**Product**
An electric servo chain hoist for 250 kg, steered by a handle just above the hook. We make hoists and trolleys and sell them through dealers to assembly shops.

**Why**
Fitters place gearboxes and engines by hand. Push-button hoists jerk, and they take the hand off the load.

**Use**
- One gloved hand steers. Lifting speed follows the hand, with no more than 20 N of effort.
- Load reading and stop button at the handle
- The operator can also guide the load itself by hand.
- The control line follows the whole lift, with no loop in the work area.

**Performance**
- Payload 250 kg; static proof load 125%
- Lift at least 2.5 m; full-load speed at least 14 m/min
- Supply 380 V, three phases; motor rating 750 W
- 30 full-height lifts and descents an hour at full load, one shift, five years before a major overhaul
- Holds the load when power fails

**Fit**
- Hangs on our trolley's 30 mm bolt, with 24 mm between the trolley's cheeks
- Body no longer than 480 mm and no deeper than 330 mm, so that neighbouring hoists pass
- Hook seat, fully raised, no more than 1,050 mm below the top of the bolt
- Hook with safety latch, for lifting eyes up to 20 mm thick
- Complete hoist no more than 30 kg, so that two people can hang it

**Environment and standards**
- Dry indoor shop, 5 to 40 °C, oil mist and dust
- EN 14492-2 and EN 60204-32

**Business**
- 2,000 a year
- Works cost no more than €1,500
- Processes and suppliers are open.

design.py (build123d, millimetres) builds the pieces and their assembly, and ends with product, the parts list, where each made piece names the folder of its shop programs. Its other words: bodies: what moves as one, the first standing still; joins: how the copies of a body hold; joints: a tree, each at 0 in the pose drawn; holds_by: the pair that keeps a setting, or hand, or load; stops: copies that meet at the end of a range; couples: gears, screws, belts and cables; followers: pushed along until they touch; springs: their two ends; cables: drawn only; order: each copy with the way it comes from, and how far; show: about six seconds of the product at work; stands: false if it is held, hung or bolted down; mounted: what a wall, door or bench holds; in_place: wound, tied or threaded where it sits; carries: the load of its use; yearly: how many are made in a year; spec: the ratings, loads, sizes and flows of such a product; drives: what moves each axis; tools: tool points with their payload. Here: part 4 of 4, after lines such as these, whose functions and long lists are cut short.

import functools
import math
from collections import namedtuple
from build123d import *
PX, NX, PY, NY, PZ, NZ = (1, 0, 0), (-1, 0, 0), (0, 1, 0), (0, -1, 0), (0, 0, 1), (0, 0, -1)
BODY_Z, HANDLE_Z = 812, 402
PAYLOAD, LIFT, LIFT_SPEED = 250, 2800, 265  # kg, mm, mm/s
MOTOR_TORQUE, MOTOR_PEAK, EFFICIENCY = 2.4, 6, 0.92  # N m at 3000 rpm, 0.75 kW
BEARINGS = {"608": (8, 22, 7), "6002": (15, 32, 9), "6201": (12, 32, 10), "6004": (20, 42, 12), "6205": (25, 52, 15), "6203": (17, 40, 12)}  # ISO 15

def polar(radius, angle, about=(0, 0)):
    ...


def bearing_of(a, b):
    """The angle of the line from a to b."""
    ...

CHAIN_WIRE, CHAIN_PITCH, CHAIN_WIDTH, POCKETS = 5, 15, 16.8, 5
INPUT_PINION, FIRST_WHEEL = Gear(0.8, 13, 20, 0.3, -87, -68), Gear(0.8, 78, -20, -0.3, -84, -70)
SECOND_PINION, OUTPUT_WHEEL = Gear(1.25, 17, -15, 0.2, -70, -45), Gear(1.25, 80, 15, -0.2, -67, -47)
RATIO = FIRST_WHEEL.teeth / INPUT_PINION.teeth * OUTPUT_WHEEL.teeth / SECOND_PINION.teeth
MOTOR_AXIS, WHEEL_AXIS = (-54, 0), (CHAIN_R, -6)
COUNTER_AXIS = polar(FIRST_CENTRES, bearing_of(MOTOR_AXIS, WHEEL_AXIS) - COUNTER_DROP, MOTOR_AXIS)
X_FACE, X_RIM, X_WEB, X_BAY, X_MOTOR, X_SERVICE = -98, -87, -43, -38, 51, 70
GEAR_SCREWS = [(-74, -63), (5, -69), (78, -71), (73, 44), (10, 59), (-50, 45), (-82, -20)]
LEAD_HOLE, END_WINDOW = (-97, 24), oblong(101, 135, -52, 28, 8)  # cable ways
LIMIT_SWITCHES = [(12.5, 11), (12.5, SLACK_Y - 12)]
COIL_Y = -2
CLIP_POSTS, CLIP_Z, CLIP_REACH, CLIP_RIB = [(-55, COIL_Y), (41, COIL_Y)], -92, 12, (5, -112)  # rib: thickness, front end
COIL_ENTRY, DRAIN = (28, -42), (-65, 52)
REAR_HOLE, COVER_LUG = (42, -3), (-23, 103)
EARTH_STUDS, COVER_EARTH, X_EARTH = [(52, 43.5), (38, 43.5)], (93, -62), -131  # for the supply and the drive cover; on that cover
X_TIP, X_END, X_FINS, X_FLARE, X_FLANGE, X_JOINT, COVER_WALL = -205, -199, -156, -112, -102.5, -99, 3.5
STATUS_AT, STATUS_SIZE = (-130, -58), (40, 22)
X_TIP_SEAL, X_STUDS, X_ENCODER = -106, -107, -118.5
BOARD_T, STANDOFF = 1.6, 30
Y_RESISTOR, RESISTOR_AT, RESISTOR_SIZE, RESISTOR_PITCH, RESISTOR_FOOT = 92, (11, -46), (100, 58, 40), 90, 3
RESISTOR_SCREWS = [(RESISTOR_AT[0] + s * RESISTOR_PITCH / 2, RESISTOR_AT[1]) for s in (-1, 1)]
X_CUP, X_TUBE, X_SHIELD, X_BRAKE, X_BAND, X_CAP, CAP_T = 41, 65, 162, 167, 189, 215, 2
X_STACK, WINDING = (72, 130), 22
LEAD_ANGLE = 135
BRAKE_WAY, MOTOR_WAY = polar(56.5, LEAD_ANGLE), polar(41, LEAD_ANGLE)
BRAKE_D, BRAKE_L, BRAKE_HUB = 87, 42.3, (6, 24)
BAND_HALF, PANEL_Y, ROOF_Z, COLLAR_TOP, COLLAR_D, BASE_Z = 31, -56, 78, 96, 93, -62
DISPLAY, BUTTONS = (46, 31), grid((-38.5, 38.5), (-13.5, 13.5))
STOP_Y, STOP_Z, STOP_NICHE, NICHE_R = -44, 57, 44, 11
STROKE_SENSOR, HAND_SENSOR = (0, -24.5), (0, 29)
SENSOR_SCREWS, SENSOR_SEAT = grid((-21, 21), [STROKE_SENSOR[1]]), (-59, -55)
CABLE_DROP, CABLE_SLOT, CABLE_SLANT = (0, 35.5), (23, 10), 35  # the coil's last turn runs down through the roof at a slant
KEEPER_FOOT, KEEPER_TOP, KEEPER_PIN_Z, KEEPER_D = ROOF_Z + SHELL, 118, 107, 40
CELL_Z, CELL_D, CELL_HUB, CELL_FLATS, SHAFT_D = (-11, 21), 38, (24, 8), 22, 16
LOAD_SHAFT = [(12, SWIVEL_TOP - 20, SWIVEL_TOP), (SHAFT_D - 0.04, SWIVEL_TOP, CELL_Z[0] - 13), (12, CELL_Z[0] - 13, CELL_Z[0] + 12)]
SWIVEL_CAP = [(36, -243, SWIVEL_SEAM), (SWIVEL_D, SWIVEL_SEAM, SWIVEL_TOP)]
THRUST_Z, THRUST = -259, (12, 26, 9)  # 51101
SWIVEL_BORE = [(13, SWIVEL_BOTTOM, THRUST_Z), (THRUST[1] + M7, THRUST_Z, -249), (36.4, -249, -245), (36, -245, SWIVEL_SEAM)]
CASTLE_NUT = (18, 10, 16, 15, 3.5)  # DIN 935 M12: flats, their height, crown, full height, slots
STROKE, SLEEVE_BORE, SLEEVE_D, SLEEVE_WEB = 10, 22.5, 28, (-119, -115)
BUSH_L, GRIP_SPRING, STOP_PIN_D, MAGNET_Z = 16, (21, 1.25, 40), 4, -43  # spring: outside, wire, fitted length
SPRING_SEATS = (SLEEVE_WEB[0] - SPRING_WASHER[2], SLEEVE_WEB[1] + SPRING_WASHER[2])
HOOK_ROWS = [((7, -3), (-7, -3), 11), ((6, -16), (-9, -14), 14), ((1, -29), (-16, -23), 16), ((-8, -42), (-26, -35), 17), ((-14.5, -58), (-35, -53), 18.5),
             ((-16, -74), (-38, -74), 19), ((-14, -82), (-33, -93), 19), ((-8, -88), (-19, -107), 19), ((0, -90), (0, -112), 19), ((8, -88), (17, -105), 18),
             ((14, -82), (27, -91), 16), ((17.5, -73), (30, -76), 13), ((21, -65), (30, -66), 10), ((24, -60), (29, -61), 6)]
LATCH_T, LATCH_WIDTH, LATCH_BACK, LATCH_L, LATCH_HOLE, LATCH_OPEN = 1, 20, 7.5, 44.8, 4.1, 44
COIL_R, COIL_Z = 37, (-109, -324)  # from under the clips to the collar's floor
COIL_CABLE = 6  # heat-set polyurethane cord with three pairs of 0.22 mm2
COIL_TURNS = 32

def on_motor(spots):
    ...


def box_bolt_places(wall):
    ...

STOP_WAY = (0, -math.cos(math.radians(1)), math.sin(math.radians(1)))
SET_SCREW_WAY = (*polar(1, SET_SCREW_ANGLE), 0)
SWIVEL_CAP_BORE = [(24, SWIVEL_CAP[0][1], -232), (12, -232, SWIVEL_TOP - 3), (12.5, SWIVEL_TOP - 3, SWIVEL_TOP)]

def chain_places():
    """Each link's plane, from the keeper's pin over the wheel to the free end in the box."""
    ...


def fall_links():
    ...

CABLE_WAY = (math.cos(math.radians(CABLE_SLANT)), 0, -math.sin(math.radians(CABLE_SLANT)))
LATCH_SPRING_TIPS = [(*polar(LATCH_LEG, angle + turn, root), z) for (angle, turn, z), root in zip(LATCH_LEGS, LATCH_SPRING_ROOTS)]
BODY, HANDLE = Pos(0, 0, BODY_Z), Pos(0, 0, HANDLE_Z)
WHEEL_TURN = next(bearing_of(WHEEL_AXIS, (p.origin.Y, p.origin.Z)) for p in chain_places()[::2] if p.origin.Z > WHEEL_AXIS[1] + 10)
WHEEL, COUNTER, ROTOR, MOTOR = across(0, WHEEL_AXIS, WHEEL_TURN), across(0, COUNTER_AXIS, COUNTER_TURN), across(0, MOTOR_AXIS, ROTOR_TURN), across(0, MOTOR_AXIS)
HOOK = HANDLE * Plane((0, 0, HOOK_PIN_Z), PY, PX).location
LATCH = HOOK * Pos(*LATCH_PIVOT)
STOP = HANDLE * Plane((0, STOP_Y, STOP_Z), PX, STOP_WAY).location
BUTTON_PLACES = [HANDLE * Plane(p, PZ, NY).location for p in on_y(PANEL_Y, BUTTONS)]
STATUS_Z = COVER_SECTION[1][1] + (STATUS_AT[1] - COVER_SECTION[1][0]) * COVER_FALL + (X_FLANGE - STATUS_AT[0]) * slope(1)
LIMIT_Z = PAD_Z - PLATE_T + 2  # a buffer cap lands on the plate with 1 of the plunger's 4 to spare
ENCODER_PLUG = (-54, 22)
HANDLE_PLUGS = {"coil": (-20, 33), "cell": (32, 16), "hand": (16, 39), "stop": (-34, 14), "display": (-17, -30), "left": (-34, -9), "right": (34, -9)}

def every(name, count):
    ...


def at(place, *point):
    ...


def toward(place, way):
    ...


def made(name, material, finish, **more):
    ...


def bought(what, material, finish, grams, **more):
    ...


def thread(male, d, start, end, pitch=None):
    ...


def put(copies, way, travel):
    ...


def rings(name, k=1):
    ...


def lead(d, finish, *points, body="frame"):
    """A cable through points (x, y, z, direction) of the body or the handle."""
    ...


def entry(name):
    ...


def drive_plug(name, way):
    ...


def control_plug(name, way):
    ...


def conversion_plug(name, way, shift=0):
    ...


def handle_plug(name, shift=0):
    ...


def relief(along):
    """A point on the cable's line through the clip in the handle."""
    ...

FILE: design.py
def coiled_cable():
    (left, _), (right, _), ring_z, quarters = *CLIP_POSTS, CLIP_Z - 6, 4 * COIL_TURNS
    drop = (COIL_Z[1] - COIL_Z[0]) / quarters
    turns = [(*polar(COIL_R, 180 - 90 * k, (0, COIL_Y * (1 - k / quarters))), COIL_Z[0] + k * drop, (*polar(COIL_R * math.pi / 2, 90 - 90 * k), drop)) for k in range(quarters + 1)]
    hole_x, hole_z = REAR_HOLE[0] + 2, REAR_HOLE[1] - 2
    upper = lead(COIL_CABLE, "black rubber", conversion_plug("handle", PY), (20, 126, 1, (4, 0, -1)), (hole_x, 100, hole_z, NY), (hole_x, 82, hole_z, NY),
                 (COIL_ENTRY[0], -16, -42, NY), (*COIL_ENTRY, -68, NZ), (*COIL_ENTRY, -78, NZ),
                 (4, -42, -100, NX), (left + CLIP_REACH, COIL_Y - 4, ring_z, PY), ((left + right) / 2, COIL_Y + COIL_R - 1, ring_z, PX), (right - CLIP_REACH, COIL_Y - 2, ring_z, NY),
                 (-3, COIL_Y - COIL_R, COIL_Z[0] + 3, (-1, 0, -0.15)), *turns[:quarters // 2])
    lower = lead(COIL_CABLE, "black rubber", *[(x, y, z + BODY_Z - HANDLE_Z, way) for x, y, z, way in turns[quarters // 2:]], (*CABLE_DROP, ROOF_Z, CABLE_WAY),
                 (27, 10, 67, NY), relief(-5), relief(7), body="handle")
    return {**upper, "through": upper["through"] + lower["through"]}


BLUE, BLACK, BLACK_PLASTIC, DARK_STEEL, EARTH_WIRE = "#1565c0 paint", "black paint", "black plastic", "blackened steel", "#9acd32 plastic"
CAST, ALLOY, GEAR_STEEL = "aluminium A380", "alloy steel 42CrMo4", "case-hardening steel 16MnCr5"
MOTOR_SET = "frameless servo motor 110 x 58, cage rotor, 380 V 750 W, 2.4 N m at 3000 rpm, with thermal switch"
BRAKE_SET = "spring-applied brake 6 N m, 24 V, bore 14, 87 x 42.3, flange"
CHAIN_SET = "load chain EN 818-7 grade T 5 x 15, zinc-plated"
LIMIT_SET = "sealed plunger limit switch M8 x 1, 1 NC, 24 V"
COUPLING_SET = "jaw coupling, size 12, 25 x 34, steel hubs bored 11 with keyway, spider 98 Shore A, 9 N m"
STOP_SET = "short latching mushroom emergency stop switch, head 30, for a 16 hole, 2 NC, 24 V 2 A"
BUTTON_SET = "sealed stainless push button switch for a 12 hole, 1 NO, 24 V"
THRUST_SET = "axial ball bearing 12 x 26 x 9, greased, 16.6 kN static"
WASHER_NAMES = ("lower washer", "upper washer")
BUTTON_NAMES = ("tare button", "float button", "down button", "up button")
LINK_GRAMS, LIFT_PER_DEGREE, SHOW_DROP = 8.2, 2 * POCKETS * CHAIN_PITCH / 360, 300
LIFT_RANGE = [-2.5, LIFT]  # at the top, the buffer cap presses the limit switch
STANDARD = {  # screws in metal go in with thread locker; the encoder's magnet is magnetised across its diameter
    "ISO4762 M5x16": ["Gear cover screw"], "ISO4762 M5x25": ["Chain guide screw"],
    "ISO4762 M5x100": ["Front cover screw"], "ISO4762 M5x110": ["Rear cover screw"], "ISO4762 M6x130": ["Tie bolt"],
    "ISO4762 M6x25": ["Motor bolt"], "ISO4762 M4x50": ["Brake screw"], "ISO4762 M6x45": ["End stop bolt"], "ISO4762 M5x12": ["Box frame screw"], "ISO4762 M4x80": ["Shell screw"],
    "ISO7380 M4x10": ["Side cover screw", "Service cover screw", "Motor cap screw", "Cable clip screw", "Resistor screw", "Earth screw"], "ISO7380 M4x12": ["Keeper screw"],
    "ISO7380 M5x16": ["Guide plate screw"], "ISO7380 M5x8": ["Chain box screw"], "NYLON M5": ["Sealing washer"], "TAPPING 2.9x9.5": ["Handle board screw"], "INSERT M4x6": ["Insert"],
    "ISO7380 M3x8": ["Module screw", "Drive board screw", "Control board screw", "Encoder board screw", "Conversion board screw", "Sensor screw"],
    "ISO4026 M6x16": ["Cap set screw"], "ISO4026 M6x6": ["Cup set screw"], "ISO7040 M6": ["End stop nut"], "ISO4035 M12": ["Lock nut"],
    "ISO2338 4x12": ["Dowel"], "ISO2338 4x26": ["Stop pin"], "ISO2338 3x20": ["Locking pin"], "DIN6799 5": ["Keeper pin clip"], "DIN6799 7": ["Hook pin clip"],
    "RIVET 4x20": ["Latch rivet"], "MAGNET 6x3": ["Encoder magnet", "Stroke magnet"], **{f"BEARING {name}": [f"{name} inner ring", f"{name} outer ring"] for name in BEARINGS},
}
BRIGHT = ("Motor bolt", "Front cover screw", "Rear cover screw", "Cable clip screw", "Sensor screw", "Cup set screw")

product = {
    "name": "Electric servo chain hoist, 250 kg, with in-line sliding handle",
    "yearly": 2000,
    "pieces": {
        **made("Housing", "aluminium A356", BLUE), **made("Drive cover", CAST, BLUE), **made("Gear cover", CAST, "aluminium"), **made("Handle band", CAST, BLUE),
        **made("Motor flange", CAST, BLACK), **made("Rear shield", CAST, BLACK), **made("Motor tube", "aluminium 6063-T6", BLACK),
        **made("Motor cap", "aluminium 5052-H32", BLACK), **made("Service cover", "aluminium 5052-H32", BLUE),
        **made("Gear gasket", "rubber NBR", "black rubber"), **made("Cover gasket", "foam", "black rubber"),
        **made("Side cover", "PC-ABS V0", BLACK_PLASTIC), **made("Chain box", "PP", BLACK_PLASTIC), **made("Box frame", "mild steel S235", BLACK),
        **made("Hanger", ALLOY, BLACK), **made("Hanger pin", ALLOY, "zinc steel"),
        **made("Motor shaft", "steel C45", "steel"),
        **made("Input shaft", GEAR_STEEL, "steel"), **made("Countershaft", GEAR_STEEL, "steel"), **made("First wheel", GEAR_STEEL, "steel"),
        **made("Output wheel", GEAR_STEEL, "steel"), **made("Chain wheel", GEAR_STEEL, "steel"),
        **made("Chain guide", ALLOY, DARK_STEEL), **made("Guide plate", GEAR_STEEL, DARK_STEEL), **made("Stripper", GEAR_STEEL, DARK_STEEL),
        **made("End stop", "steel C45", "zinc steel"), **made("Buffer cap", "steel C45", DARK_STEEL),
        **made("Buffer spring", "spring steel", DARK_STEEL), **made("End spring", "spring steel", DARK_STEEL), **made("Grip spring", "spring steel", "steel"),
        **made("Drive board", "FR4", "green"), **made("Control board", "FR4", "green"), **made("Conversion board", "FR4", "green"),
        **made("Encoder board", "FR4", "green"), **made("Handle board", "FR4", "green"),
        **made("Keeper", ALLOY, DARK_STEEL), **made("Keeper pin", ALLOY, "zinc steel"), **made("Bumper", "rubber NR", "black rubber"),
        **made("Handle collar", "PC-ABS", BLACK_PLASTIC), **made("Handle top", "PC-ABS", BLACK_PLASTIC), **made("Handle base", "PC-ABS", BLACK_PLASTIC),
        **made("Load shaft", ALLOY, "zinc steel", threads=[thread(True, *LOAD_SHAFT[0]), thread(True, *LOAD_SHAFT[2])]),
        **made("Slide bush", "acetal (POM)", "white plastic"), **made("Sleeve", "aluminium 6061-T6", "aluminium"), **made("Grip", "rubber NBR", "black rubber"),
        **made("Swivel cap", ALLOY, DARK_STEEL, threads=[thread(True, *SWIVEL_CAP[0]), thread(False, *SWIVEL_CAP_BORE[1])]),
        **made("Swivel cup", ALLOY, DARK_STEEL, threads=[thread(False, *SWIVEL_BORE[3])]),
        **made("Clevis", ALLOY, DARK_STEEL), **made("Hook pin", ALLOY, DARK_STEEL), **made("Hook", ALLOY, BLACK), **made("Latch", "steel DC01", "brass"),
        **{name: {"bought": standard, **({"finish": "zinc steel"} if name in BRIGHT else {})} for standard, names in STANDARD.items() for name in names},
        "Stator": bought(MOTOR_SET, "laminated silicon steel", "steel", 2700), "Stator windings": bought(MOTOR_SET, "copper", "copper", 850),
        "Rotor": bought(MOTOR_SET, "laminated steel with a copper cage", "copper", 1400),
        "Brake": bought(BRAKE_SET, "mild steel S235", "zinc steel", 1083), "Brake disc": bought(BRAKE_SET, "steel hub, aluminium disc with linings", "black linings", 80),
        "Load chain": bought(CHAIN_SET, "alloy steel", "zinc steel", round(LINK_GRAMS * (len(chain_places()) - fall_links()))),
        "Chain fall": bought(CHAIN_SET, "alloy steel", "zinc steel", round(LINK_GRAMS * fall_links())),
        "Coupling hub": bought(COUPLING_SET, "steel C45", DARK_STEEL, 40), "Coupling spider": bought(COUPLING_SET, "polyurethane", "red plastic", 3),
        "Wave washer": bought("wave spring washer for bearing 6203, 39.6 x 33.2 x 0.5, 70 N", "spring steel", DARK_STEEL, 1.4),
        "Split pin": bought("split pin 3.2 x 20, yellow-passivated steel, opened after fitting", "mild steel", "brass", 1.2, set=True),
        "Hanger pin collar": bought("spacer ring 18 x 12.2 x 5", "mild steel", DARK_STEEL, 5.4),
        "Clevis nut": bought("castle nut DIN 935 M12, class 8", "steel C45", "zinc steel", 16, threads=[thread(False, 12, 0, CASTLE_NUT[3])]),
        "Centring washer": bought("shim ring 16 x 22 x 1, steel, DIN 988", "steel", "steel", 1.4),
        "Front cover tube": bought("spacer tube 8 x 5.3 x 85", "mild steel", "zinc steel", 19), "Rear cover tube": bought("spacer tube 8 x 5.3 x 95", "mild steel", "zinc steel", 21),
        "Side cover seal": bought("self-adhesive closed-cell EPDM foam strip 2.5 x 3", "foam", "black rubber", 0.8),
        "Breather": bought("gearbox breather plug M10x1 with splash baffle and filter", "brass", "brass", 17, threads=[thread(True, 10, -7, 0)]),
        "Output key": bought("parallel key DIN6885 A 8 x 7 x 20, steel C45", "steel C45", "bright steel", 8),
        "Key": bought("parallel key DIN6885 A 5 x 5 x 12, steel C45", "steel C45", "bright steel", 2.1),
        "Coupling key": bought("parallel key DIN6885 A 4 x 4 x 10, steel C45", "steel C45", "bright steel", 1.1),
        "Output circlip": bought("shaft circlip DIN 471 25 x 1.2, groove 23.9 x 1.3", "spring steel", DARK_STEEL, 1.8),
        "Counter circlip": bought("shaft circlip DIN 471 15 x 1, groove 14.3 x 1.1", "spring steel", DARK_STEEL, 0.7),
        "Brake circlip": bought("shaft circlip DIN 471 14 x 1, groove 13.4 x 1.1", "spring steel", DARK_STEEL, 0.6),
        "Output seal": bought("rotary shaft seal 32 x 42 x 7, type A, nbr", "rubber", "black rubber", 9),
        "Input seal": bought("rotary shaft seal 15 x 26 x 7, type A, nbr", "rubber", "black rubber", 5),
        "Encoder seal": bought("rotary shaft seal 8 x 22 x 7, type A, nbr", "rubber", "black rubber", 5),
        "Oil plug": bought("screw plug DIN908 M10x1, steel, with sealing coat", "mild steel S235", "zinc steel", 7, threads=[thread(True, 10, -7, 0)]),
        "Limit switch": bought(LIMIT_SET, "brass", "nickel", 7, threads=[thread(True, 8, 0, 26)]), "Limit plunger": bought(LIMIT_SET, "stainless steel 304", "stainless steel", 1),
        "Cable clip": bought(f"P-clip {COIL_CABLE} x 10 with rubber lining", "mild steel", "zinc steel", 4),
        "Coil grommet": bought(f"push-in cable grommet 12 x {COIL_CABLE} for a 5 wall", "rubber", "black rubber", 1.2), "Rear grommet": bought("slit sealing grommet, 3 ways, for an 18 hole in a 4 wall", "rubber", "black rubber", 2.4),
        "Motor grommet": bought("slit sealing grommet, 2 ways, for a 20 hole in a 6 wall", "rubber", "black rubber", 3.8),
        "Window grommet": bought("slit sealing grommet plate, 4 ways, for a window 34 x 80", "rubber", "black rubber", 29),
        "Handle grommet": bought(f"oval angled-entry grommet for a {COIL_CABLE} cable, slot 23 x 10, 5 wall", "rubber", "black rubber", 1.5),
        "Brake lead grommet": bought("silicone sleeve 6 x 3", "silicone", "black rubber", 0.1),
        "Limit lock nut": bought("switch lock nut M8 x 1, 10 across flats", "brass", "nickel", 1, threads=[thread(False, 8, 0, 3)]),
        "Frame nut": bought("knurled self-clinching nut S-M5-3, for a 6.4 hole", "mild steel", "zinc steel", 0.9, threads=[thread(False, 5, -2, 2.2)]),
        "Standoff": bought("hexagon standoff M3 x 30, male and female", "brass", "brass", 6.5, threads=[thread(True, 3, -7, 0), thread(False, 3, STANDOFF - 9, STANDOFF)]),
        "Power module": bought("intelligent power module 1200 V 10 A, three-phase bridge with brake chopper", "epoxy on copper", BLACK_PLASTIC, 20),
        "Braking resistor": bought("aluminium-clad braking resistor 400 ohm 250 W on a heat sink, with thermal switch and thermal fuse", "aluminium", "aluminium", 450),
        "Status display": bought("LED digit display module, 3 digits, 5 V, sealed front", "PC", "#301010 plastic", 14),
        "Display": bought("graphic LCD module 128 x 64, 46 x 31, 5 V, sealed front", "PC", "#c4c2d8 plastic", 18),
        "Mains inlet": bought("panel inlet, 3 poles and earth, 400 V 10 A, IP65", "PA6", BLACK_PLASTIC, 28),
        "Earth tag": bought("ring terminal M4, 1.5 mm2", "copper", "tin", 1),
        "Stop button body": bought(STOP_SET, "PA6", BLACK_PLASTIC, 4, threads=[thread(True, 16, -9.5, -0.5, 1)]), "Stop button head": bought(STOP_SET, "PA6", "red plastic", 6),
        "Stop button nut": bought(STOP_SET, "PA6", "grey plastic", 0.7, threads=[thread(False, 16, 0, 4, 1)]), "Stop button contacts": bought(STOP_SET, "PA6", "grey plastic", 5),
        "Push button": bought(BUTTON_SET, "stainless steel 304", "stainless steel", 5, threads=[thread(True, 12, -12, 0, 0.75)]),
        "Push button cap": bought(BUTTON_SET, "stainless steel 304", "stainless steel", 0.8),
        "Push button nut": bought(BUTTON_SET, "brass", "nickel", 1.1, threads=[thread(False, 12, 0, 3, 0.75)]),
        "Stroke sensor": bought("linear Hall position sensor, 25 mm, 3.3 V, board mounted, foot with two M3 inserts", "PBT", BLACK_PLASTIC, 4,
                                threads=[{**thread(False, 3, 0, 4), "from": [*spot, SENSOR_SEAT[1]], "to": [*spot, SENSOR_SEAT[1] + 4]} for spot in SENSOR_SCREWS]),
        "Hand sensor": bought("diffuse photoelectric sensor, 8 mm barrel, 24 V", "stainless steel 304", "stainless steel", 5),
        "Load cell": bought("in-line tension load cell 500 kg, M12, 2 mV/V, hubs with flats and locking slots", "alloy steel", "nickel", 165,
                            threads=[thread(False, 12, CELL_Z[0], CELL_Z[0] + 14), thread(False, 12, CELL_Z[1] - 14, CELL_Z[1])]),
        "Thrust bearing seat": bought(THRUST_SET, "bearing steel 100Cr6", "ground steel", 12), "Thrust bearing washer": bought(THRUST_SET, "bearing steel 100Cr6", "ground steel", 9),
        "Latch spacer": bought("spacer tube 6 x 4.1 x 4.8", "brass", "brass", 0.6), "Shell spacer": bought("spacer tube 6 x 4.2 x 70", "aluminium", "aluminium", 2.7),
        "Latch spring": bought("torsion spring 0.7 x 8, 4.25 coils, legs 16 at 90 degrees when free, one with a foot 8", "stainless spring steel 301", "stainless steel", 0.4, flexible=True),
    },
    "bodies": {
        "frame": ["Housing-1"],
        "chain wheel": ["Chain wheel-1", "Output wheel-1", "Output key-1", "Output circlip-1", "6205 inner ring-1", "6004 inner ring-1"],
        "countershaft": ["Countershaft-1", "First wheel-1", "Key-1", "Counter circlip-1", *every("6201 inner ring", 2)],
        "rotor": ["Motor shaft-1", "Rotor-1", "Input shaft-1", *every("Coupling hub", 2), "Coupling spider-1", *every("Coupling key", 2), "Key-2", "Brake disc-1", "Brake circlip-1",
                  "Encoder magnet-1", "6002 inner ring-1", "608 inner ring-1", *every("6203 inner ring", 2)],
        "upper limit": ["Limit plunger-1"],
        "lower limit": ["Limit plunger-2"],
        "handle": ["Keeper-1", "Keeper pin-1", "Keeper pin clip-1", "Chain fall-1", "Bumper-1", "Buffer spring-1", "Buffer cap-1", "Handle collar-1", "Handle top-1", "Handle band-1", "Handle grommet-1",
                   "Handle base-1", "Stop button body-1", "Stop button nut-1", "Stop button contacts-1", "Display-1", "Handle board-1", "Stroke sensor-1", "Hand sensor-1",
                   *(copy for name in ("Keeper screw", "Insert", "Shell screw", "Shell spacer", "Push button", "Push button nut", "Handle board screw") for copy in every(name, 4)),
                   *(copy for name in ("Lock nut", "Locking pin", "Sensor screw", "Slide bush") for copy in every(name, 2)), *every("Stop pin", 3), "Cable clip-3",
                   "Load cell-1", "Load shaft-1", "Swivel cap-1", "Swivel cup-1", "Cap set screw-1", "Cup set screw-1", "Thrust bearing seat-1"],
        "stop button": ["Stop button head-1"],
        **{name: [copy] for name, copy in zip(BUTTON_NAMES, every("Push button cap", 4))},
        "grip": ["Sleeve-1", "Grip-1", "Stroke magnet-1"],
        **{name: [f"Centring washer-{k}", f"Grip spring-{k}"] for k, name in enumerate(WASHER_NAMES, 1)},
        "clevis": ["Clevis-1", "Clevis nut-1", "Locking pin-3", "Thrust bearing washer-1", "Hook pin-1", "Hook pin clip-1"],
        "hook": ["Hook-1", "Latch spring-1"],
        "latch": ["Latch-1", "Latch rivet-1", *every("Latch spacer", 2)],
    },
    "joins": [
        *([copy, "Housing-1", "press"] for copy in ("6205 outer ring-1", "Output seal-1", "Input seal-1", *every("Dowel", 2))),
        ["Encoder seal-1", "Gear cover-1", "press"],
        *([copy, "Chain wheel-1", "press"] for copy in ("6205 inner ring-1", "6004 inner ring-1", "Output key-1")),
        *([copy, "Countershaft-1", "press"] for copy in (*every("6201 inner ring", 2), "Key-1")),
        *([copy, "Input shaft-1", "press"] for copy in ("6002 inner ring-1", "608 inner ring-1", "Coupling key-1")),
        *([copy, "Motor shaft-1", "press"] for copy in (*every("6203 inner ring", 2), "Rotor-1", "Coupling key-2", "Key-2")),
        *([copy, "Drive cover-1", "glue"] for copy in ("Cover gasket-1", *every("Front cover tube", 2), *every("Rear cover tube", 2))),
        ["Side cover seal-1", "Side cover-1", "glue"], ["Mains inlet-1", "Side cover-1", "glue"],
        ["Stator-1", "Motor tube-1", "press"],  # shrunk in over retaining adhesive, which holds it when the tube is hot
        ["Window grommet-1", "Housing-1", "snap"], ["Handle grommet-1", "Handle collar-1", "snap"], ["Brake lead grommet-1", "Motor flange-1", "glue"],
        *([copy, "Box frame-1", "press"] for copy in every("Frame nut", 4)),  # clinched: the sheet flows into a groove behind the knurl
        ["Encoder magnet-1", "Input shaft-1", "glue"], ["Stroke magnet-1", "Sleeve-1", "glue"], ["Stripper-1", "Guide plate-1", "weld"],
        ["Coil grommet-1", "Housing-1", "snap"], ["Rear grommet-1", "Housing-1", "snap"], ["Motor grommet-1", "Housing-1", "snap"],
        ["Output circlip-1", "Chain wheel-1", "snap"], ["Counter circlip-1", "Countershaft-1", "snap"], ["Brake circlip-1", "Motor shaft-1", "snap"],
        ["Power module-1", "Drive board-1", "solder"], ["Stroke sensor-1", "Handle board-1", "solder"],
        ["Status display-1", "Drive cover-1", "glue"], ["Display-1", "Handle band-1", "glue"], ["Hand sensor-1", "Handle base-1", "glue"],
        ["Load chain-1", "Guide plate-1", "linked"],  # it is reeved through the plate and hangs in the wheel's pockets
        ["Thrust bearing seat-1", "Swivel cup-1", "press"],
        ["End spring-1", "End stop-1", "press"], ["End spring-1", "Buffer cap-2", "press"], ["Buffer spring-1", "Bumper-1", "press"], ["Buffer spring-1", "Buffer cap-1", "press"],
        ["Bumper-1", "Keeper-1", "press"], ["Grip-1", "Sleeve-1", "press"],
        *([copy, "Handle top-1", "press"] for copy in every("Insert", 4)),  # knurled and set hot
        *([copy, "Load shaft-1", "press"] for copy in (*every("Stop pin", 3), "Locking pin-1")), ["Locking pin-2", "Keeper-1", "press"], ["Locking pin-3", "Clevis-1", "press"],
    ],
    "joints": [
        {"name": "chain wheel", "type": "hinge", "on": "frame", "moves": "chain wheel", "at": at(WHEEL, 0, 0, X_BAY), "axis": PX, "range": [round(end / LIFT_PER_DEGREE) for end in LIFT_RANGE]},
        {"name": "countershaft", "type": "hinge", "on": "frame", "moves": "countershaft", "at": at(COUNTER, 0, 0, X_BAY), "axis": PX},
        {"name": "rotor", "type": "hinge", "on": "frame", "moves": "rotor", "at": at(ROTOR, 0, 0, X_BAY), "axis": PX},
        {"name": "lift", "type": "cord", "on": "frame", "moves": "handle", "at": at(BODY, 0, 0, WHEEL_AXIS[1]), "axis": NZ, "range": LIFT_RANGE},
        *({"name": name, "type": "slide", "on": "frame", "moves": name, "at": at(BODY, *spot, LIMIT_Z), "axis": PZ, "range": [0, 4]} for name, spot in zip(("upper limit", "lower limit"), LIMIT_SWITCHES)),
        {"name": "grip", "type": "slide", "on": "handle", "moves": "grip", "at": at(HANDLE, 0, 0, SLEEVE_WEB[0]), "axis": PZ, "range": [-STROKE, STROKE]},
        *({"name": name, "type": "slide", "on": "handle", "moves": name, "at": at(HANDLE, 0, 0, z), "axis": way, "range": [0, STROKE]} for name, z, way in zip(WASHER_NAMES, SLEEVE_WEB, (NZ, PZ))),
        {"name": "stop button", "type": "slide", "on": "handle", "moves": "stop button", "at": at(STOP, 0, 0, 4), "axis": [-v for v in STOP_WAY], "range": [0, 4]},
        *({"name": name, "type": "slide", "on": "handle", "moves": name, "at": at(place, 0, 0, 0), "axis": PY, "range": [0, 1.6]} for name, place in zip(BUTTON_NAMES, BUTTON_PLACES)),
        {"name": "swivel", "type": "hinge", "on": "handle", "moves": "clevis", "at": at(HANDLE, 0, 0, THRUST_Z), "axis": PZ},
        {"name": "hook", "type": "hinge", "on": "clevis", "moves": "hook", "at": at(HOOK, 0, 0, 0), "axis": PX, "range": [-80, 80], "holds_by": "load"},
        {"name": "latch", "type": "hinge", "on": "hook", "moves": "latch", "at": at(LATCH, 0, 0, 0), "axis": NX, "range": [0, LATCH_OPEN]},
    ],
    "stops": [
        *({"joint": "grip", "at": end, "between": ["Sleeve-1", "Stop pin-1"]} for end in (-STROKE, STROKE)),
        *({"joint": name, "at": 0, "between": [copy, "Stop pin-3"]} for name, copy in zip(WASHER_NAMES, every("Centring washer", 2))),
        {"joint": "latch", "at": 0, "between": ["Latch-1", "Hook-1"]},
    ],
    "couples": [
        {"follows": "countershaft", "drive": "chain wheel", "ratio": -OUTPUT_WHEEL.teeth / SECOND_PINION.teeth, "between": ["Countershaft-1", "Output wheel-1"]},
        {"follows": "rotor", "drive": "countershaft", "ratio": -FIRST_WHEEL.teeth / INPUT_PINION.teeth, "between": ["Input shaft-1", "First wheel-1"]},
        {"follows": "lift", "drive": "chain wheel", "ratio": LIFT_PER_DEGREE, "drum": "Chain wheel-1"},
    ],
    "followers": [
        {"joint": "upper limit", "between": ["Limit plunger-1", "Buffer cap-1"], "toward": -1},
        *({"joint": name, "between": [copy, "Sleeve-1"], "toward": -1} for name, copy in zip(WASHER_NAMES, every("Centring washer", 2))),
    ],
    "springs": [
        {"copy": "Grip spring-1", "from": ["handle", at(HANDLE, 0, 0, SPRING_SEATS[0] - GRIP_SPRING[2])], "to": ["lower washer", at(HANDLE, 0, 0, SPRING_SEATS[0])]},
        {"copy": "Grip spring-2", "from": ["upper washer", at(HANDLE, 0, 0, SPRING_SEATS[1])], "to": ["handle", at(HANDLE, 0, 0, SPRING_SEATS[1] + GRIP_SPRING[2])]},
        {"copy": "Latch spring-1", "from": ["hook", at(LATCH, *LATCH_SPRING_TIPS[1][:2], 0)], "to": ["latch", at(LATCH, *LATCH_SPRING_TIPS[0])]},
    ],
    "drives": [{"joint": "chain wheel", "by": ["Stator-1", "Rotor-1"], "rated": round(MOTOR_TORQUE * RATIO * EFFICIENCY), "peak": round(MOTOR_PEAK * RATIO * EFFICIENCY),
                "speed": round(LIFT_SPEED / LIFT_PER_DEGREE), "brake": True}],
    "tools": [{"on": "Hook-1", "at": at(HOOK, *HOOK_ROWS[8][0], 0), "payload_kg": PAYLOAD}],
    # Rails
    #   380 V, three phases, 2 A (5 A peak): mains inlet, fuses on the conversion board, drive board. Earth goes to its own screw in the housing, from a second to the drive cover,
    #   and from there to the minus of the 24 V.
    #   540 V link, 1.6 A (4 A peak): rectifier and capacitors on the drive board, for the 10 A power module. An isolated amplifier reports it to the controller.
    #   24 V, 1.6 A: converter on the drive board, for control board, brake and handle. 5 V and 3.3 V: regulators on the boards that use them.
    # Loads and inputs
    #   Motor, 2 A (5 A peak): power module, motor cable through duct and flange.
    #   Braking resistor, 1.7 A at 680 V: the module's chopper, resistor cable. A rated descent puts 5 kJ into it, which warms it by 13 K. Its thermal switch: conversion board.
    #   Brake, 24 V 0.83 A: transistor and clamp on the control board, brake cable along the motor tube; two more of its cores pick up the winding's thermal switch.
    #   Encoder, status display: control board, a cable each. Limit switches: conversion board, a cable each, then the signal cable.
    #   Load cell, hand sensor, display, four buttons: handle board, a cable each; the stroke sensor is soldered to it; RS-485 up the coiled cable.
    #   Stop button: each of its two contacts holds, through a core of its own in the coiled cable, one of the two relays that feed gate drivers and brake in series.
    #   Either relay cuts both; the thermal switches and the watchdog drop the first.
    # Each cable but the earth wires is a sheath with all its cores. Loops in the drive cover let it stand off while it is plugged.
    # Foam seals the drive's room and the terminal room; the handle only keeps fingers and wires out. There is no fan.
    "cables": [
        {"d": CHAIN_WIRE, "finish": "zinc steel", "through": [["frame", at(BODY, 0, 0, WHEEL_AXIS[1]), NZ], ["handle", at(HANDLE, 0, 0, KEEPER_PIN_Z), NZ]]},
        coiled_cable(),
        lead(4, "grey plastic", relief(7), (18, -37, 51, (0.3, 0, -1)), (24, -12, 34, PY), (0, 27, 30, NX), handle_plug("coil"), body="handle"),  # the coil's cores, past its clip
        lead(5, "grey plastic", (X_SERVICE - 16, 109, 18, NX), (19, 126, 32, (-2, 0, 1)), conversion_plug("mains in", NY)),
        lead(2.5, EARTH_WIRE, (X_SERVICE - 16, 106, 4, NX), (45, 100, 12, (0, -1, 1.5)), (EARTH_STUDS[0][0], Y_RESISTOR + 2, EARTH_STUDS[0][1] - 15, PZ)),
        lead(2.5, EARTH_WIRE, (EARTH_STUDS[1][0], Y_RESISTOR + 2, EARTH_STUDS[1][1] - 15, NZ), (30, 106, 17, (-1, 1, 0)), (-30, 138, 12, (-1, 0, -0.4)), entry("earth"),
             (-118, 110, -28, (-1, -2, 0)), (X_EARTH + 3, COVER_EARTH[0], COVER_EARTH[1] + 15, NZ)),
        lead(2, EARTH_WIRE, drive_plug("earth", PX), (-138, 96, -39, (1, -0.4, 0)), (X_EARTH + 1, COVER_EARTH[0], COVER_EARTH[1] + 15, NZ)),
        lead(5, "grey plastic", conversion_plug("mains out", PY), (-64, 124, 28, (-1, 0, -0.7)), entry("mains"), (-117, 98, 22, (0, -1, 0.3)), (-124, 72, 4, NZ), (-134, 93, -15, (-0.3, 1, 0)),
             drive_plug("mains", NX)),
        lead(4, "black plastic", conversion_plug("signals", PY), (-58, 122, -2, (-1, 0, -0.4)), entry("signals"), (-112, 95, -10, NY), (-112, 64, 0, (0, -1, 1)), (-121, 39, 30, (-0.3, -1, 0)),
             (-126, 12, 12, (0, -1, -0.6)), control_plug("signals", NX)),
        lead(4, "white plastic", (RESISTOR_SCREWS[0][0] + 5, Y_RESISTOR + 20, RESISTOR_AT[1], NX), entry("resistor"), (-112, 97, -42, NY), (-128, 62, -42, NX), (-146, 88, -31, PY),
             drive_plug("resistor", NX)),
        lead(2.5, "white plastic", (RESISTOR_SCREWS[0][0] + 5, Y_RESISTOR + 12, RESISTOR_AT[1] + 20, NX), (-56, 113, -3, (-0.4, 0, 1)), conversion_plug("resistor", NY)),
        lead(6, "orange plastic", (X_STACK[0] - WINDING, *on_motor([MOTOR_WAY])[0], NX), (30, *on_motor([MOTOR_WAY])[0], NX), (X_BAY, LEAD_HOLE[0], LEAD_HOLE[1] - 3, NX),
             (X_FACE, -96, 16, NX), (-119, -96, -10, NZ), (-119, -70, -36, PY), (-119, 20, -40, PY), (-126, 46, -16, (-0.3, 0, 1)), (-137, 28, 4, (-0.3, -1, 0.4)), drive_plug("motor", NX)),
        lead(3, "red plastic", (X_BRAKE + 25, *on_motor([polar(BRAKE_D / 2, LEAD_ANGLE)])[0], (-1, *polar(1, LEAD_ANGLE))), (X_SHIELD, *on_motor([polar(57.5, LEAD_ANGLE)])[0], NX),
             (X_TUBE + 5, *on_motor([polar(59, LEAD_ANGLE)])[0], NX), (X_CUP, *on_motor([polar(59, LEAD_ANGLE)])[0], NX), (X_BAY, LEAD_HOLE[0], LEAD_HOLE[1] + 5, NX), (X_FLANGE, -94, 30, NX),
             (-114, -72, 34, PY), (-114, -10, 34, PY), (-125, 6, 38, NX), (-136, -10, 34, NY), (-136, -48, 32, NY), control_plug("brake", NX)),
        lead(3, "grey plastic", drive_plug("link", PX), (-133, 10, -37, (0, -3, 2)), control_plug("link", NX)),
        lead(2.5, "black plastic", (X_ENCODER + 1, *ENCODER_PLUG, PX), (-104, -42, 20, PY), (-110, -16, 0, NZ), (-122, -16, -22, NX), (-134, -16, 0, PZ), control_plug("encoder", NX)),
        lead(2.5, "black plastic", (*STATUS_AT, STATUS_Z + 12, PZ), (-134, -48, -47, (-1, 1.5, 0)), control_plug("status", NX)),
        *(lead(2.5, "black plastic", (*spot, LIMIT_Z + 26, PZ), (spot[0] + 7, spot[1] + 2 + 6 * k, -47, (1, 0.4 + 0.6 * k, 1 + 0.5 * k)), (REAR_HOLE[0] - 4 + k, 82, REAR_HOLE[1] + 1 + 3 * k, PY),
               (REAR_HOLE[0] - 4 + k, 100, REAR_HOLE[1] + 1 + 3 * k, PY), (26 - 2 * k, 112 + 4 * k, 2 + 4 * k, (-4, 0, 1)), conversion_plug("limits", NY, 2.5 - 5 * k)) for k, spot in enumerate(LIMIT_SWITCHES[::-1])),
        lead(3, "black plastic", (CELL_D / 2, 0, sum(CELL_Z) / 2, PX), (36, 0, 18, PZ), (37, 11, 29, PY), (31, 23, 14, NZ), handle_plug("cell"), body="handle"),
        lead(2.5, "red plastic", (-6, STOP_Y + 30, STOP_Z - 6.5, (-1, 0.5, -0.5)), (-28, 4, 22, NZ), handle_plug("stop"), body="handle"),
        lead(2, "grey plastic", (-17, PANEL_Y + 10, 2, PY), (*HANDLE_PLUGS["display"], -12, NZ), handle_plug("display"), body="handle"),

        lead(2, "black plastic", (*HAND_SENSOR, BASE_Z + 24, (0.5, 0.5, 1)), (12, 43, -33, PY), (14, 53, -22, PZ), (15, 46, -14, NY), handle_plug("hand"), body="handle"),
        *(lead(2, "blue plastic", (x, PANEL_Y + 22, z + 2.5, PY), (x * 0.95, -19, max(z - 4, -7), (0, 1, -0.5 * (z > 0))), handle_plug("left" if x < 0 else "right", math.copysign(2, z)), body="handle")
          for x, z in BUTTONS),
    ],
    "order": [
        {"put": ["Housing-1"]},
        put(["Output seal-1", "Input seal-1", *every("Dowel", 2)], NX, 90),
        put(rings("6205"), NX, 80),
        put("Chain wheel-1", PX, 180),  # a sleeve backs the inner ring from the gear side
        {"put": ["Output key-1"], "path": [[0, *polar(8, WHEEL_TURN)], [-70, 0, 0]]},
        {"group": "input shaft", "steps": [{"put": ["Input shaft-1"]}, put(rings("6002"), PX, 50), put(rings("608"), NX, 40), put("Coupling key-1", toward(ROTOR, PX), 30)]},
        {"group": "gears", "steps": [
            {"put": ["Countershaft-1"]}, put("Key-1", toward(COUNTER, PX), 20), put("First wheel-1", NX, 40), put("Counter circlip-1", NX, 20), put(rings("6201"), PX, 30), put(rings("6201", 2), NX, 30),
            put("@input shaft", (0, *polar(1, bearing_of(COUNTER_AXIS, MOTOR_AXIS))), 40), put("Output wheel-1", (0, *polar(1, bearing_of(COUNTER_AXIS, WHEEL_AXIS))), 80)]},
        put("@gears", NX, 100), put("Output circlip-1", NX, 40), put(rings("6004"), NX, 40), put("Gear gasket-1", NX, 40),
        {"group": "gear cover", "steps": [{"put": ["Gear cover-1"]}, put("Encoder seal-1", NX, 30)]},
        put("@gear cover", NX, 40), put(every("Gear cover screw", len(GEAR_SCREWS)), NX, 50), put(["Oil plug-1", "Breather-1"], PX, 130), put("Oil plug-2", NZ, 40),
        put("Encoder magnet-1", NX, 20), put("Encoder board-1", NX, 20), put(every("Encoder board screw", 2), NX, 20),
        put("Chain guide-1", PX, 100), put(every("Chain guide screw", 2), PX, 110),
        {"group": "guide plate", "steps": [
            {"put": ["Guide plate-1"]}, put("Stripper-1", PZ, 20), *(put([f"Limit switch-{k}", f"Limit plunger-{k}"], NZ, 40) for k in (1, 2)), put(every("Limit lock nut", 2), PZ, 30)]},
        put("@guide plate", NZ, 90), put(every("Guide plate screw", 4), NZ, 30), put("Coil grommet-1", NZ, 30), put("Rear grommet-1", PY, 30), put("Window grommet-1", NX, 30),
        put(["Coupling hub-1", "Motor grommet-1"], PX, 120), put("Coupling spider-1", PX, 100),
        put("Motor flange-1", PX, 80), put([*every("Motor bolt", 4), "Brake lead grommet-1"], PX, 40),
        {"group": "rotor", "steps": [
            {"put": ["Motor shaft-1"]}, put("Rotor-1", NX, 170), put(rings("6203"), NX, 40), put(rings("6203", 2), PX, 60), put(["Coupling key-2", "Key-2"], toward(ROTOR, PX), 40),
            put("Coupling hub-2", NX, 30)]},
        put("@rotor", PX, 90),
        {"group": "stator", "steps": [{"put": ["Motor tube-1"]}, put(["Stator-1", "Stator windings-1"], NX, 110)]},
        {"group": "rear shield", "steps": [{"put": ["Rear shield-1"]}, put("Wave washer-1", NX, 30)]},
        put("@stator", PX, 160), put("@rear shield", PX, 60), put(every("Tie bolt", 4), PX, 170),
        put(["Brake-1", "Brake disc-1"], PX, 60), put(every("Brake screw", 3), PX, 60), put("Brake circlip-1", PX, 40), put("Motor cap-1", PX, 20), put(every("Motor cap screw", 3), PX, 20),
        put("Service cover-1", PY, 100), put(every("Service cover screw", 3), PX, 20),
        put(["Conversion board-1", "Braking resistor-1", *every("Earth tag", 2)], PY, 70), put([*every("Conversion board screw", 4), *every("Resistor screw", 2), *every("Earth screw", 2)], PY, 70),
        {"group": "side cover", "steps": [{"put": ["Side cover-1"]}, put("Mains inlet-1", NY, 30), put("Side cover seal-1", (-1, -1, 0), 90)]},
        put("@side cover", PY, 70), put(every("Side cover screw", 2), PY, 70), put("Side cover screw-3", PZ, 20),
        {"group": "drive board", "steps": [{"put": ["Drive board-1"]}, put("Power module-1", NX, 20)]},
        {"group": "drive", "steps": [
            {"put": ["Drive cover-1"]}, put("Status display-1", NZ, 30), put([*every("Front cover tube", 2), *every("Rear cover tube", 2), "Cover gasket-1"], PX, 110),
            put("@drive board", PX, 110), put(every("Module screw", 2), PX, 110),
            put([*every("Drive board screw", 4), *every("Standoff", 4)], PX, 100), put("Control board-1", PX, 60), put([*every("Control board screw", 4), "Earth tag-3"], PX, 60),
            put("Earth screw-3", PX, 60)]},
        put("@drive", NX, 40), put(every("Sealing washer", 4), NX, 20), put([*every("Front cover screw", 2), *every("Rear cover screw", 2)], NX, 130),
        put("Hanger-1", PZ, 40), put(every("Hanger pin", 2), PX, 60), put(every("Hanger pin collar", 2), NX, 20), put(every("Split pin", 2), PZ, 30),
        {"put": ["Load chain-1", "Chain fall-1"], "in_place": "threaded"},
        put("Buffer cap-2", PX, 120), put("End spring-1", PX, 110), put("End stop-1", PX, 50), put("End stop bolt-1", PY, 60), put("End stop nut-1", NY, 10),
        {"group": "box frame", "steps": [{"put": ["Box frame-1"]}, *(put(every("Frame nut", 4)[k:k + 2], -box_bolt_places(0)[k][1], 20) for k in (0, 2))]},
        put("@box frame", PY, 120), put(every("Box frame screw", 4), NZ, 15), put("Chain box-1", NZ, 190),
        *(put(every("Chain box screw", 4)[k:k + 2], box_bolt_places(0)[k][1], 20) for k in (0, 2)),
        put(every("Cable clip", 2), NZ, 20), put(every("Cable clip screw", 2), NZ, 20),
        {"group": "slider", "steps": [
            {"put": ["Load shaft-1"]}, put("Sleeve-1", NZ, 200), put("Centring washer-1", NZ, 120), put("Centring washer-2", PZ, 130), put("Grip spring-1", NZ, 120), put("Grip spring-2", PZ, 130),
            put("Slide bush-1", NZ, 80), put("Slide bush-2", PZ, 90), put(every("Stop pin", 3), PX, 40), put("Stroke magnet-1", NY, 10), put("Lock nut-2", PZ, 30)]},
        {"group": "band", "steps": [
            {"put": ["Handle band-1"]}, put("Display-1", NY, 20), *(put([f"Push button-{k}", f"Push button cap-{k}"], NY, 30) for k in (1, 2, 3, 4)), put(every("Push button nut", 4), PY, 25)]},
        {"group": "sensor board", "steps": [{"put": ["Handle board-1"]}, put("Stroke sensor-1", NZ, 10)]},
        {"group": "base", "steps": [{"put": ["Handle base-1"]}, put("Hand sensor-1", PZ, 40), put("@sensor board", PZ, 40), put(every("Handle board screw", 4), PZ, 20),
                                    put(every("Sensor screw", 2), NZ, 20), put(every("Shell spacer", 4), PZ, 20)]},
        {"group": "swivel cup", "steps": [{"put": ["Swivel cup-1"]}, put(["Thrust bearing seat-1", "Thrust bearing washer-1"], PZ, 40)]},
        {"group": "swivel", "steps": [  # the nest holds the clevis by its flats, so neither the nut's torque nor the pin's push goes through the bearing
            {"put": ["Clevis-1"]}, put("@swivel cup", PZ, 40), put("Clevis nut-1", PZ, 30), put("Locking pin-3", SET_SCREW_WAY, 40)]},
        {"group": "hook", "steps": [
            {"put": ["Hook-1"]}, put("Latch spacer-1", PX, 20), put("Latch spacer-2", NX, 20), put("Latch spring-1", PX, 20),
            put("Latch-1", (0, 1, 2), 60), put("Latch rivet-1", PX, 30)]},
        {"group": "handle", "steps": [
            {"put": ["Handle top-1"]}, put(every("Insert", 4), NZ, 20), put("Handle collar-1", PZ, 20), put("Handle grommet-1", NZ, 20),
            put(["Stop button body-1", "Stop button head-1"], STOP_WAY, 30),
            put("Stop button nut-1", [-v for v in STOP_WAY], 15), put("Keeper-1", PZ, 100), put("Cable clip-3", NZ, 70), put(every("Keeper screw", 4), NZ, 80), put("Stop button contacts-1", toward(STOP, NY), 60),
            put("Lock nut-1", NZ, 30), put("Load cell-1", NZ, 30), put("@slider", NZ, 30), put(every("Locking pin", 2), PX, 80),
            put("@band", NZ, 270), put("@base", NZ, 220), put(every("Shell screw", 4), NZ, 110),
            put("Grip-1", NZ, 190), put("Swivel cap-1", NZ, 30), put("Cap set screw-1", SET_SCREW_WAY, 30), put("@swivel", NZ, 30), put("Cup set screw-1", SET_SCREW_WAY, 20),
            put("@hook", NZ, 40), put("Hook pin-1", PX, 40), put("Hook pin clip-1", NY, 20)]},
        put("Buffer cap-1", NZ, 230), put("Buffer spring-1", NZ, 220), put("Bumper-1", NZ, 70), put("@handle", NZ, 60), put("Keeper pin-1", NY, 70), put("Keeper pin clip-1", PY, 30),
    ],
    "show": [
        {"move": {"grip": -STROKE}, "seconds": 0.4},
        {"move": {"chain wheel": round(SHOW_DROP / LIFT_PER_DEGREE)}, "seconds": 1.8},
        {"move": {"grip": 0, "swivel": 90, "latch": 35}, "seconds": 0.9},
        {"move": {"latch": 0, "hook": 12}, "seconds": 0.4},
        {"move": {"grip": STROKE, "hook": 0}, "seconds": 0.4},
        {"move": {"chain wheel": 0}, "seconds": 1.8},
        {"move": {"grip": 0, "swivel": 0}, "seconds": 0.6},
    ],
    "carries": [{"on": ["Hook-1"], "newtons": round(PAYLOAD * 9.81)}],
    "stands": False,
    "mounted": ["Hanger-1"],
    "spec": {"size": [424, 296, None], "grams": 27000, "volts": 380, "watts": 750},
}
